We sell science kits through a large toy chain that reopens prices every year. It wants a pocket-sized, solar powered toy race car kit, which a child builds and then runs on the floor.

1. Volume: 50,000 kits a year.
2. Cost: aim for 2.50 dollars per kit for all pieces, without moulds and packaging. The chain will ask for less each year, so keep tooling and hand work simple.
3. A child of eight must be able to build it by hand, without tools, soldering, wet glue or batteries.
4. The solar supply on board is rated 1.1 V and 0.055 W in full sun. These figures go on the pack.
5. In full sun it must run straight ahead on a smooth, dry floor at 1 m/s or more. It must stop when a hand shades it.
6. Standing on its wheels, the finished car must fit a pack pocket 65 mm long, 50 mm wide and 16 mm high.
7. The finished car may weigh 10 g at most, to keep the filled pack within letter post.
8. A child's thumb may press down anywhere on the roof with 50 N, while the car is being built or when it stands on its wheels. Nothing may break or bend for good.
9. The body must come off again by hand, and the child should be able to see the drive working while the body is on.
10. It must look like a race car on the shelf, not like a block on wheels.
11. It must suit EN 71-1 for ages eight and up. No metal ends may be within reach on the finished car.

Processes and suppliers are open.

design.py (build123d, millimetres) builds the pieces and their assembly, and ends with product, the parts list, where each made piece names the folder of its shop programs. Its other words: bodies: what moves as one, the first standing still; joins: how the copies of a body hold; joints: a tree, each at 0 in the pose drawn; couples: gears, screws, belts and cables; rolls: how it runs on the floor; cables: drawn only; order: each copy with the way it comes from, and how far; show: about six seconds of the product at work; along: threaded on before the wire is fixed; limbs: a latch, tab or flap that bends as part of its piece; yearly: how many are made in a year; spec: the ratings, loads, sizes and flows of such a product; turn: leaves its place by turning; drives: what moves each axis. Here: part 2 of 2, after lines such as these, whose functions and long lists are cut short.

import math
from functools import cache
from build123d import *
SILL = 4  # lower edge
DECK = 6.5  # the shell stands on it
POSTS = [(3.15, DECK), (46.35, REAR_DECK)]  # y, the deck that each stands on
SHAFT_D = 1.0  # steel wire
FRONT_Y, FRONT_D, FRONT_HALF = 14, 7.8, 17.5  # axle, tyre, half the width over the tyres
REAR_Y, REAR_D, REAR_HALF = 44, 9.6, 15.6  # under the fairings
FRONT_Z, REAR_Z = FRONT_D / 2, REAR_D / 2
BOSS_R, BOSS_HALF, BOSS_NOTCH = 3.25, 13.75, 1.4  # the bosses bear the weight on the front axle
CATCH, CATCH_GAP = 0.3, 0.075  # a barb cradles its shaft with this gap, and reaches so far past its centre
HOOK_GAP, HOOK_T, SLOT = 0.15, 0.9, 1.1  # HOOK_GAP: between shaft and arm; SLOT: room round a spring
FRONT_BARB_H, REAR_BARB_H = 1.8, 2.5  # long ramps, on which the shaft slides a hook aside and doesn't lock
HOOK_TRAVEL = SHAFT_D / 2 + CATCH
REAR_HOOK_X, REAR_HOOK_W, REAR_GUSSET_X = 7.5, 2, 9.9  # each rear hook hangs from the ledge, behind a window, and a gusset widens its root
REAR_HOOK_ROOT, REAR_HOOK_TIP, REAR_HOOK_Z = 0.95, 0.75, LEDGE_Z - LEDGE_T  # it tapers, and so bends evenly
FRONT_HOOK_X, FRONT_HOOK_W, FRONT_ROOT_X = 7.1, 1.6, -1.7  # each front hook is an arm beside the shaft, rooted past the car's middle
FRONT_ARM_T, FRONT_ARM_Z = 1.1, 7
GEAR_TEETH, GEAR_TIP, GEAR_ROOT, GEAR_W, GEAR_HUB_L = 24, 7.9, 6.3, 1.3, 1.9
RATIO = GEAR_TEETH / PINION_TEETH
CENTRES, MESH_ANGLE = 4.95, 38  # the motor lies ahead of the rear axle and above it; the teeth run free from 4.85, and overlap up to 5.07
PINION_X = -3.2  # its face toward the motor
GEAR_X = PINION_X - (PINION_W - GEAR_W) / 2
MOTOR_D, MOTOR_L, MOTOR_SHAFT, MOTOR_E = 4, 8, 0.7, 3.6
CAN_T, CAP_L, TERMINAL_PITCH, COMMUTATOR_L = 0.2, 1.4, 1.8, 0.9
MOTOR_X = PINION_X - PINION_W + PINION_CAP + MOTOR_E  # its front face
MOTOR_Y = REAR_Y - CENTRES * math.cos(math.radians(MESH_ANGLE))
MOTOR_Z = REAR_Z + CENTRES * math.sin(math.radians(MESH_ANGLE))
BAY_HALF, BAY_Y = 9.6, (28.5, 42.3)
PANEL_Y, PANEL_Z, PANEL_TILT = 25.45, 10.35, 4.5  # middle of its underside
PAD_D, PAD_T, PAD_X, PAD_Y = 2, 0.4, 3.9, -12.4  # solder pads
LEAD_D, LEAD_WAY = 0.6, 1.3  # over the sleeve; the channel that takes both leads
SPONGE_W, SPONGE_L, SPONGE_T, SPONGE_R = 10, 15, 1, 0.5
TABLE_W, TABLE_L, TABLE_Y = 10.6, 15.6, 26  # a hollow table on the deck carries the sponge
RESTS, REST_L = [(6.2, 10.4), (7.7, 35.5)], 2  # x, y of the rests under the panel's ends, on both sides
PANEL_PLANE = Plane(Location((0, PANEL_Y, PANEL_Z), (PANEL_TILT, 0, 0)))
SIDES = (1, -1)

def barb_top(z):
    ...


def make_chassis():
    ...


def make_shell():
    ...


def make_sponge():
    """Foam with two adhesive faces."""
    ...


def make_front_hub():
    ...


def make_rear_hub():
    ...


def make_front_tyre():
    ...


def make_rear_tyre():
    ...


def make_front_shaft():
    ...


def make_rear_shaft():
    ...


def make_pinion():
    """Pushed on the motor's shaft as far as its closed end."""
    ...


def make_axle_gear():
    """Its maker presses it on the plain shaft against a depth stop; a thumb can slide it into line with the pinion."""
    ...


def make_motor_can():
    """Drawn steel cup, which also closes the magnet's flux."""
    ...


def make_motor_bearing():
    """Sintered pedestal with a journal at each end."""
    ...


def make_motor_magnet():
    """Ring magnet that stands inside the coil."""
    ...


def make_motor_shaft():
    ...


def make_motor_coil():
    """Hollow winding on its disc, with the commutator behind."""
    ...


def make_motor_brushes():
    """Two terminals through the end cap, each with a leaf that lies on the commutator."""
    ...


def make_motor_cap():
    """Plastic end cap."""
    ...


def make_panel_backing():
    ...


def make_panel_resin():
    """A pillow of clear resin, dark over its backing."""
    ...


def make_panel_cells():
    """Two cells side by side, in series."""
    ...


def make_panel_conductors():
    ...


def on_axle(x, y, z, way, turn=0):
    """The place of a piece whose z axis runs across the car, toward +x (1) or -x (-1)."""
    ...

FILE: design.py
if __name__ == "__main__":
    panel = PANEL_PLANE.location
    motor = on_axle(MOTOR_X, MOTOR_Y, MOTOR_Z, -1)
    front_wheels = [on_axle(side * FRONT_HALF, FRONT_Y, FRONT_Z, -side) for side in SIDES]
    rear_wheels = [on_axle(side * REAR_HALF, REAR_Y, REAR_Z, -side) for side in SIDES]
    front_hub, rear_hub, front_tyre, rear_tyre = make_front_hub(), make_rear_hub(), make_front_tyre(), make_rear_tyre()
    assembly = Compound(children=[
        Location((0, 0, 0)) * make_chassis(),  # Chassis-1
        Location((0, 0, 0)) * make_shell(),  # Shell-1
        panel * Location((0, TABLE_Y - PANEL_Y, -SPONGE_T)) * make_sponge(),  # Sponge-1
        panel * make_panel_backing(),  # Panel backing-1
        panel * make_panel_resin(),  # Panel resin-1
        panel * make_panel_cells(),  # Panel cells-1
        panel * make_panel_conductors(),  # Panel conductors-1
        motor * make_motor_can(),  # Motor can-1
        motor * make_motor_bearing(),  # Motor bearing-1
        motor * make_motor_magnet(),  # Motor magnet-1
        motor * make_motor_cap(),  # Motor cap-1
        motor * make_motor_brushes(),  # Motor brushes-1
        motor * make_motor_shaft(),  # Motor shaft-1
        motor * make_motor_coil(),  # Motor coil-1
        on_axle(PINION_X, MOTOR_Y, MOTOR_Z, -1, -MESH_ANGLE) * make_pinion(),  # Pinion-1
        on_axle(GEAR_X, REAR_Y, REAR_Z, -1, 180 / GEAR_TEETH - MESH_ANGLE) * make_axle_gear(),  # Axle gear-1
        on_axle(0, REAR_Y, REAR_Z, 1) * make_rear_shaft(),  # Rear shaft-1
        *[place * rear_hub for place in rear_wheels],  # Rear hub
        *[place * rear_tyre for place in rear_wheels],  # Rear tyre
        on_axle(0, FRONT_Y, FRONT_Z, 1) * make_front_shaft(),  # Front shaft-1
        *[place * front_hub for place in front_wheels],  # Front hub
        *[place * front_tyre for place in front_wheels],  # Front tyre
    ])

MOTOR = "coreless DC motor 4 x 8, shaft 0.7, 1.2 V 10 mA, 8000 rpm"
PANEL = "small solar panel 1.1 V 50 mA, 30 x 18 x 2.3, epoxy"
STATOR = ["Motor can-1", "Motor bearing-1", "Motor magnet-1", "Motor cap-1", "Motor brushes-1"]
ROTOR = ["Motor shaft-1", "Motor coil-1"]
PANEL_PARTS = ["Panel backing-1", "Panel resin-1", "Panel cells-1", "Panel conductors-1"]
WHEELS = [(end, k, side) for end in ("Front", "Rear") for k, side in enumerate(SIDES, 1)]


def lead(side, loop, rank):
    """From a pad under the panel, round a loop in the nose, along the channel beside the table and into the motor's terminal."""
    pad = PANEL_PLANE.from_local_coords((side * PAD_X, PAD_Y - PAD_D / 2, -PAD_T))
    channel, lane = ((edge + (rank + 0.5) * LEAD_WAY / 2) for edge in (TABLE_W / 2, BAY_HALF - LEAD_WAY))
    low, bend = DECK + LEAD_D / 2 + 0.1, lane - MOTOR_X - MOTOR_L - 0.2
    terminal = MOTOR_Y - side * TERMINAL_PITCH / 2
    return [["frame", list(pad), [0, -1, -0.3]], *[["frame", list(point)] for point in loop],
            ["frame", [lane - 0.3, FRONT_Y - 4.5, low], [0, 1, 0]],
            ["frame", [lane - 1, FRONT_Y, SILL + BOSS_R + LEAD_D], [-0.3, 1, 0]],
            ["frame", [channel, PANEL_Y - 5.5, low], [0, 1, 0]],
            ["frame", [channel, PANEL_Y + 3.3, low], [0, 1, 0]],
            ["frame", [lane, RESTS[1][1] - 1.5, low + 0.3], [0, 1, 0.2]],
            ["frame", [lane, terminal - bend, MOTOR_Z], [0, 1, 0]],
            ["frame", [lane - bend * (1 - math.sqrt(0.5)), terminal - bend * (1 - math.sqrt(0.5)), MOTOR_Z], [-1, 1, 0]],
            ["frame", [lane - bend, terminal, MOTOR_Z], [-1, 0, 0]]]


def swing(length):
    """The range of a hook whose barb lies so far from its root, until the shaft passes."""
    return [0, round(math.degrees(HOOK_TRAVEL / length), 1)]


def front_limb(k, side):
    face, root, end = SHAFT_D / 2 + HOOK_GAP, FRONT_ROOT_X + 0.1, FRONT_HOOK_X + FRONT_HOOK_W / 2
    corners = [(side * root, FRONT_Y - side * (CATCH + 0.1), barb_top(FRONT_Z) - FRONT_BARB_H - 0.1), (side * (end + 0.1), FRONT_Y + side * (face + FRONT_ARM_T + 0.5), FRONT_ARM_Z + 0.1)]
    return {"name": f"front hook {k}", "of": "Chassis-1", "box": [list(map(min, *corners)), list(map(max, *corners))],
            "at": [side * root, FRONT_Y + side * (face + FRONT_ARM_T / 2), FRONT_Z], "axis": [0, 0, 1], "range": swing(end - FRONT_HOOK_W - root)}


def rear_limb(k, side):
    x, xs, root = side * REAR_HOOK_X, (side * (REAR_HOOK_X - 1.5), side * REAR_GUSSET_X), REAR_HOOK_Z - 0.1
    return {"name": f"rear hook {k}", "of": "Chassis-1", "box": [[min(xs), REAR_Y - CATCH - 0.1, barb_top(REAR_Z) - REAR_BARB_H - 0.1], [max(xs), REAR_Y + 1.9, root]],
            "at": [x, REAR_Y + SHAFT_D / 2 + HOOK_GAP + HOOK_T / 2, root], "axis": [1, 0, 0], "range": swing(root - barb_top(REAR_Z))}


product = {
    "name": "Solar racing car",
    "yearly": 50000,
    "pieces": {
        "Chassis": {"folder": "chassis", "material": "ABS", "finish": "#ecd81a plastic"},
        "Shell": {"folder": "shell", "material": "PC", "finish": "#1e1a04 clear"},
        "Sponge": {"folder": "sponge", "material": "foam", "finish": "black foam"},
        "Pinion": {"folder": "pinion", "material": "PA6", "finish": "white plastic"},
        "Axle gear": {"folder": "axle_gear", "material": "acetal (POM)", "finish": "#c8201c plastic"},
        "Front shaft": {"folder": "front_shaft", "material": "spring steel (music wire)", "finish": "nickel"},
        "Rear shaft": {"folder": "rear_shaft", "material": "spring steel (music wire)", "finish": "nickel"},
        "Front hub": {"folder": "front_hub", "material": "PA6", "finish": "white plastic"},
        "Rear hub": {"folder": "rear_hub", "material": "PA6", "finish": "white plastic"},
        "Front tyre": {"folder": "front_tyre", "material": "rubber NR", "finish": "black rubber"},
        "Rear tyre": {"folder": "rear_tyre", "material": "rubber NR", "finish": "black rubber"},
        "Panel backing": {"bought": PANEL, "material": "fibreglass and epoxy", "finish": "black plastic", "grams": 0.8},
        "Panel resin": {"bought": PANEL, "material": "epoxy", "finish": "#071c18 plastic", "grams": 0.7},
        "Panel cells": {"bought": PANEL, "material": "silicon", "finish": "#07363c plastic", "grams": 0.15},
        "Panel conductors": {"bought": PANEL, "material": "tinned copper", "finish": "tinned", "grams": 0.05},
        "Motor can": {"bought": MOTOR, "material": "steel, nickel plated", "finish": "nickel", "grams": 0.17},
        "Motor bearing": {"bought": MOTOR, "material": "sintered bronze", "finish": "bronze", "grams": 0.04},
        "Motor magnet": {"bought": MOTOR, "material": "neodymium magnet", "finish": "nickel", "grams": 0.11},
        "Motor cap": {"bought": MOTOR, "material": "PBT", "finish": "green plastic", "grams": 0.02},
        "Motor brushes": {"bought": MOTOR, "material": "phosphor bronze", "finish": "brass", "grams": 0.01},
        "Motor shaft": {"bought": MOTOR, "material": "stainless steel", "finish": "steel", "grams": 0.03},
        "Motor coil": {"bought": MOTOR, "material": "copper", "finish": "copper", "grams": 0.09},
    },
    "bodies": {
        "frame": ["Chassis-1", "Shell-1", "Sponge-1", *PANEL_PARTS, *STATOR],
        "rotor": [*ROTOR, "Pinion-1"],
        "rear wheels": ["Rear shaft-1", "Axle gear-1", "Rear hub-1", "Rear hub-2", "Rear tyre-1", "Rear tyre-2"],
        "front wheels": ["Front shaft-1", "Front hub-1", "Front hub-2", "Front tyre-1", "Front tyre-2"],
    },
    "joins": [
        ["Shell-1", "Chassis-1", "press"],
        ["Shell-1", "Chassis-1", "snap"],
        ["Sponge-1", "Chassis-1", "glue"],
        ["Panel backing-1", "Sponge-1", "glue"],
        ["Panel resin-1", "Panel backing-1", "glue"],  # the resin is cast on the backing
        ["Panel cells-1", "Panel resin-1", "glue"],  # the cells are potted in it
        ["Panel conductors-1", "Panel cells-1", "solder"],
        ["Motor can-1", "Chassis-1", "snap"],
        ["Pinion-1", "Motor shaft-1", "press"],
        ["Axle gear-1", "Rear shaft-1", "press"],
        *[[f"{end} hub-{k}", f"{end} shaft-1", "press"] for end, k, _ in WHEELS],
        *[[f"{end} tyre-{k}", f"{end} hub-{k}", "press"] for end, k, _ in WHEELS],  # stretched over the rim's bead
    ],
    "joints": [
        {"name": "rear axle", "type": "hinge", "on": "frame", "moves": "rear wheels", "at": [0, REAR_Y, REAR_Z], "axis": [1, 0, 0]},
        {"name": "front axle", "type": "hinge", "on": "frame", "moves": "front wheels", "at": [0, FRONT_Y, FRONT_Z], "axis": [1, 0, 0]},
        {"name": "motor", "type": "hinge", "on": "frame", "moves": "rotor", "at": [MOTOR_X, MOTOR_Y, MOTOR_Z], "axis": [1, 0, 0]},
    ],
    "couples": [{"follows": "motor", "drive": "rear axle", "ratio": -RATIO, "between": ["Pinion-1", "Axle gear-1"]}],
    "limbs": [limb(k, side) for limb in (front_limb, rear_limb) for k, side in enumerate(SIDES, 1)],
    # On the panel's 1.1 V the motor gives 0.007 mN m at 7000 rpm and 0.03 mN m stalled; the mesh passes 80% of it.
    "drives": [{"joint": "rear axle", "by": ["Motor can-1", "Motor shaft-1"], "rated": 0.007e-3 * RATIO * 0.8, "peak": 0.03e-3 * RATIO * 0.8, "speed": 7000 * 6 / RATIO, "brake": False}],
    "rolls": {"along": [0, -1, 0], "wheels": [["rear axle", "Rear tyre-1"], ["front axle", "Front tyre-1"]], "driven_by": "rear axle"},
    # One rail: the solar panel, 1.1 V and 50 mA in full sun. It feeds the motor directly (10 mA running, 30 mA stalled):
    # red lead from the plus pad to one brush, black lead from the other brush to the minus pad.
    # There is no driver, switch, brake or sensor; shading the panel stops the car.
    "cables": [
        {"d": LEAD_D, "finish": "#b0201c plastic", "through": lead(1, [(2.8, 8.2, 7.9), (3.3, 5.8, 7.7), (5.6, 4.8, 7.55), (7.7, 6.4, 7.2)], 0)},
        {"d": LEAD_D, "finish": "black plastic", "through": lead(-1, [(-1.9, 8.4, 7.6), (1, 6.1, 7), (4.4, 4.5, 6.9), (7.6, 5.1, 6.9)], 1)},
    ],
    "order": [
        {"put": ["Chassis-1"]},
        {"put": ["Sponge-1"], "from": [0, 0, 1], "travel": 10},
        {"group": "motor", "steps": [{"put": STATOR + ROTOR}, {"put": ["Pinion-1"], "from": [-1, 0, 0], "travel": 5}]},
        # motor and panel come wired together: the motor goes down on the open chassis, where the leads lie in open channels
        {"put": ["@motor"], "from": [0, 0, 1], "travel": 12},
        # the panel, held on end on its leads, passes through the roof's opening as the shell comes down
        {"put": ["Shell-1"], "from": [0, 0, 1], "travel": 15},
        # the sponge's upper liner comes off only now, and the opening guides the panel down on it
        {"put": PANEL_PARTS, "from": [0, 0, 1], "travel": 10},
        *[{"group": f"{end} wheel {k}", "steps": [{"put": [f"{end} hub-{k}"]}, {"put": [f"{end} tyre-{k}"], "from": [side, 0, 0], "travel": 5}]} for end, k, side in WHEELS],
        {"group": "rear axle", "steps": [
            {"put": ["Rear shaft-1"]},
            {"put": ["Axle gear-1"], "from": [-1, 0, 0], "travel": 15},
            *[{"put": [f"@Rear wheel {k}"], "from": [side, 0, 0], "travel": 6} for k, side in enumerate(SIDES, 1)]]},
        # the shaft is pushed straight up into its seats, and the pinion turns to let the gear into mesh
        {"put": ["@rear axle"], "turn": {"at": [0, REAR_Y - 5, REAR_Z], "axis": [1, 0, 0], "angle": -13}, "from": [0, 0, -1], "travel": 12},
        {"group": "front axle", "steps": [
            {"put": ["Front shaft-1"]},
            *[{"put": [f"@Front wheel {k}"], "from": [side, 0, 0], "travel": 6} for k, side in enumerate(SIDES, 1)]]},
        {"put": ["@front axle"], "from": [0, 0, -1], "travel": 10},
    ],
    "show": [
        {"move": {"rear axle": 90}, "seconds": 1},
        {"move": {"rear axle": 1080}, "seconds": 4, "steady": True},
        {"move": {"rear axle": 1170}, "seconds": 1},
    ],
    "spec": {"size": [41.8, 55, 14], "grams": 8.6, "volts": 1.1, "watts": 0.055,
             "loads": [{"on": "Shell-1", "newtons": 50, "way": [0, 0, -1], "at": [0, POSTS[-1][0], 14]}]},  # a thumb that presses the shell home
}
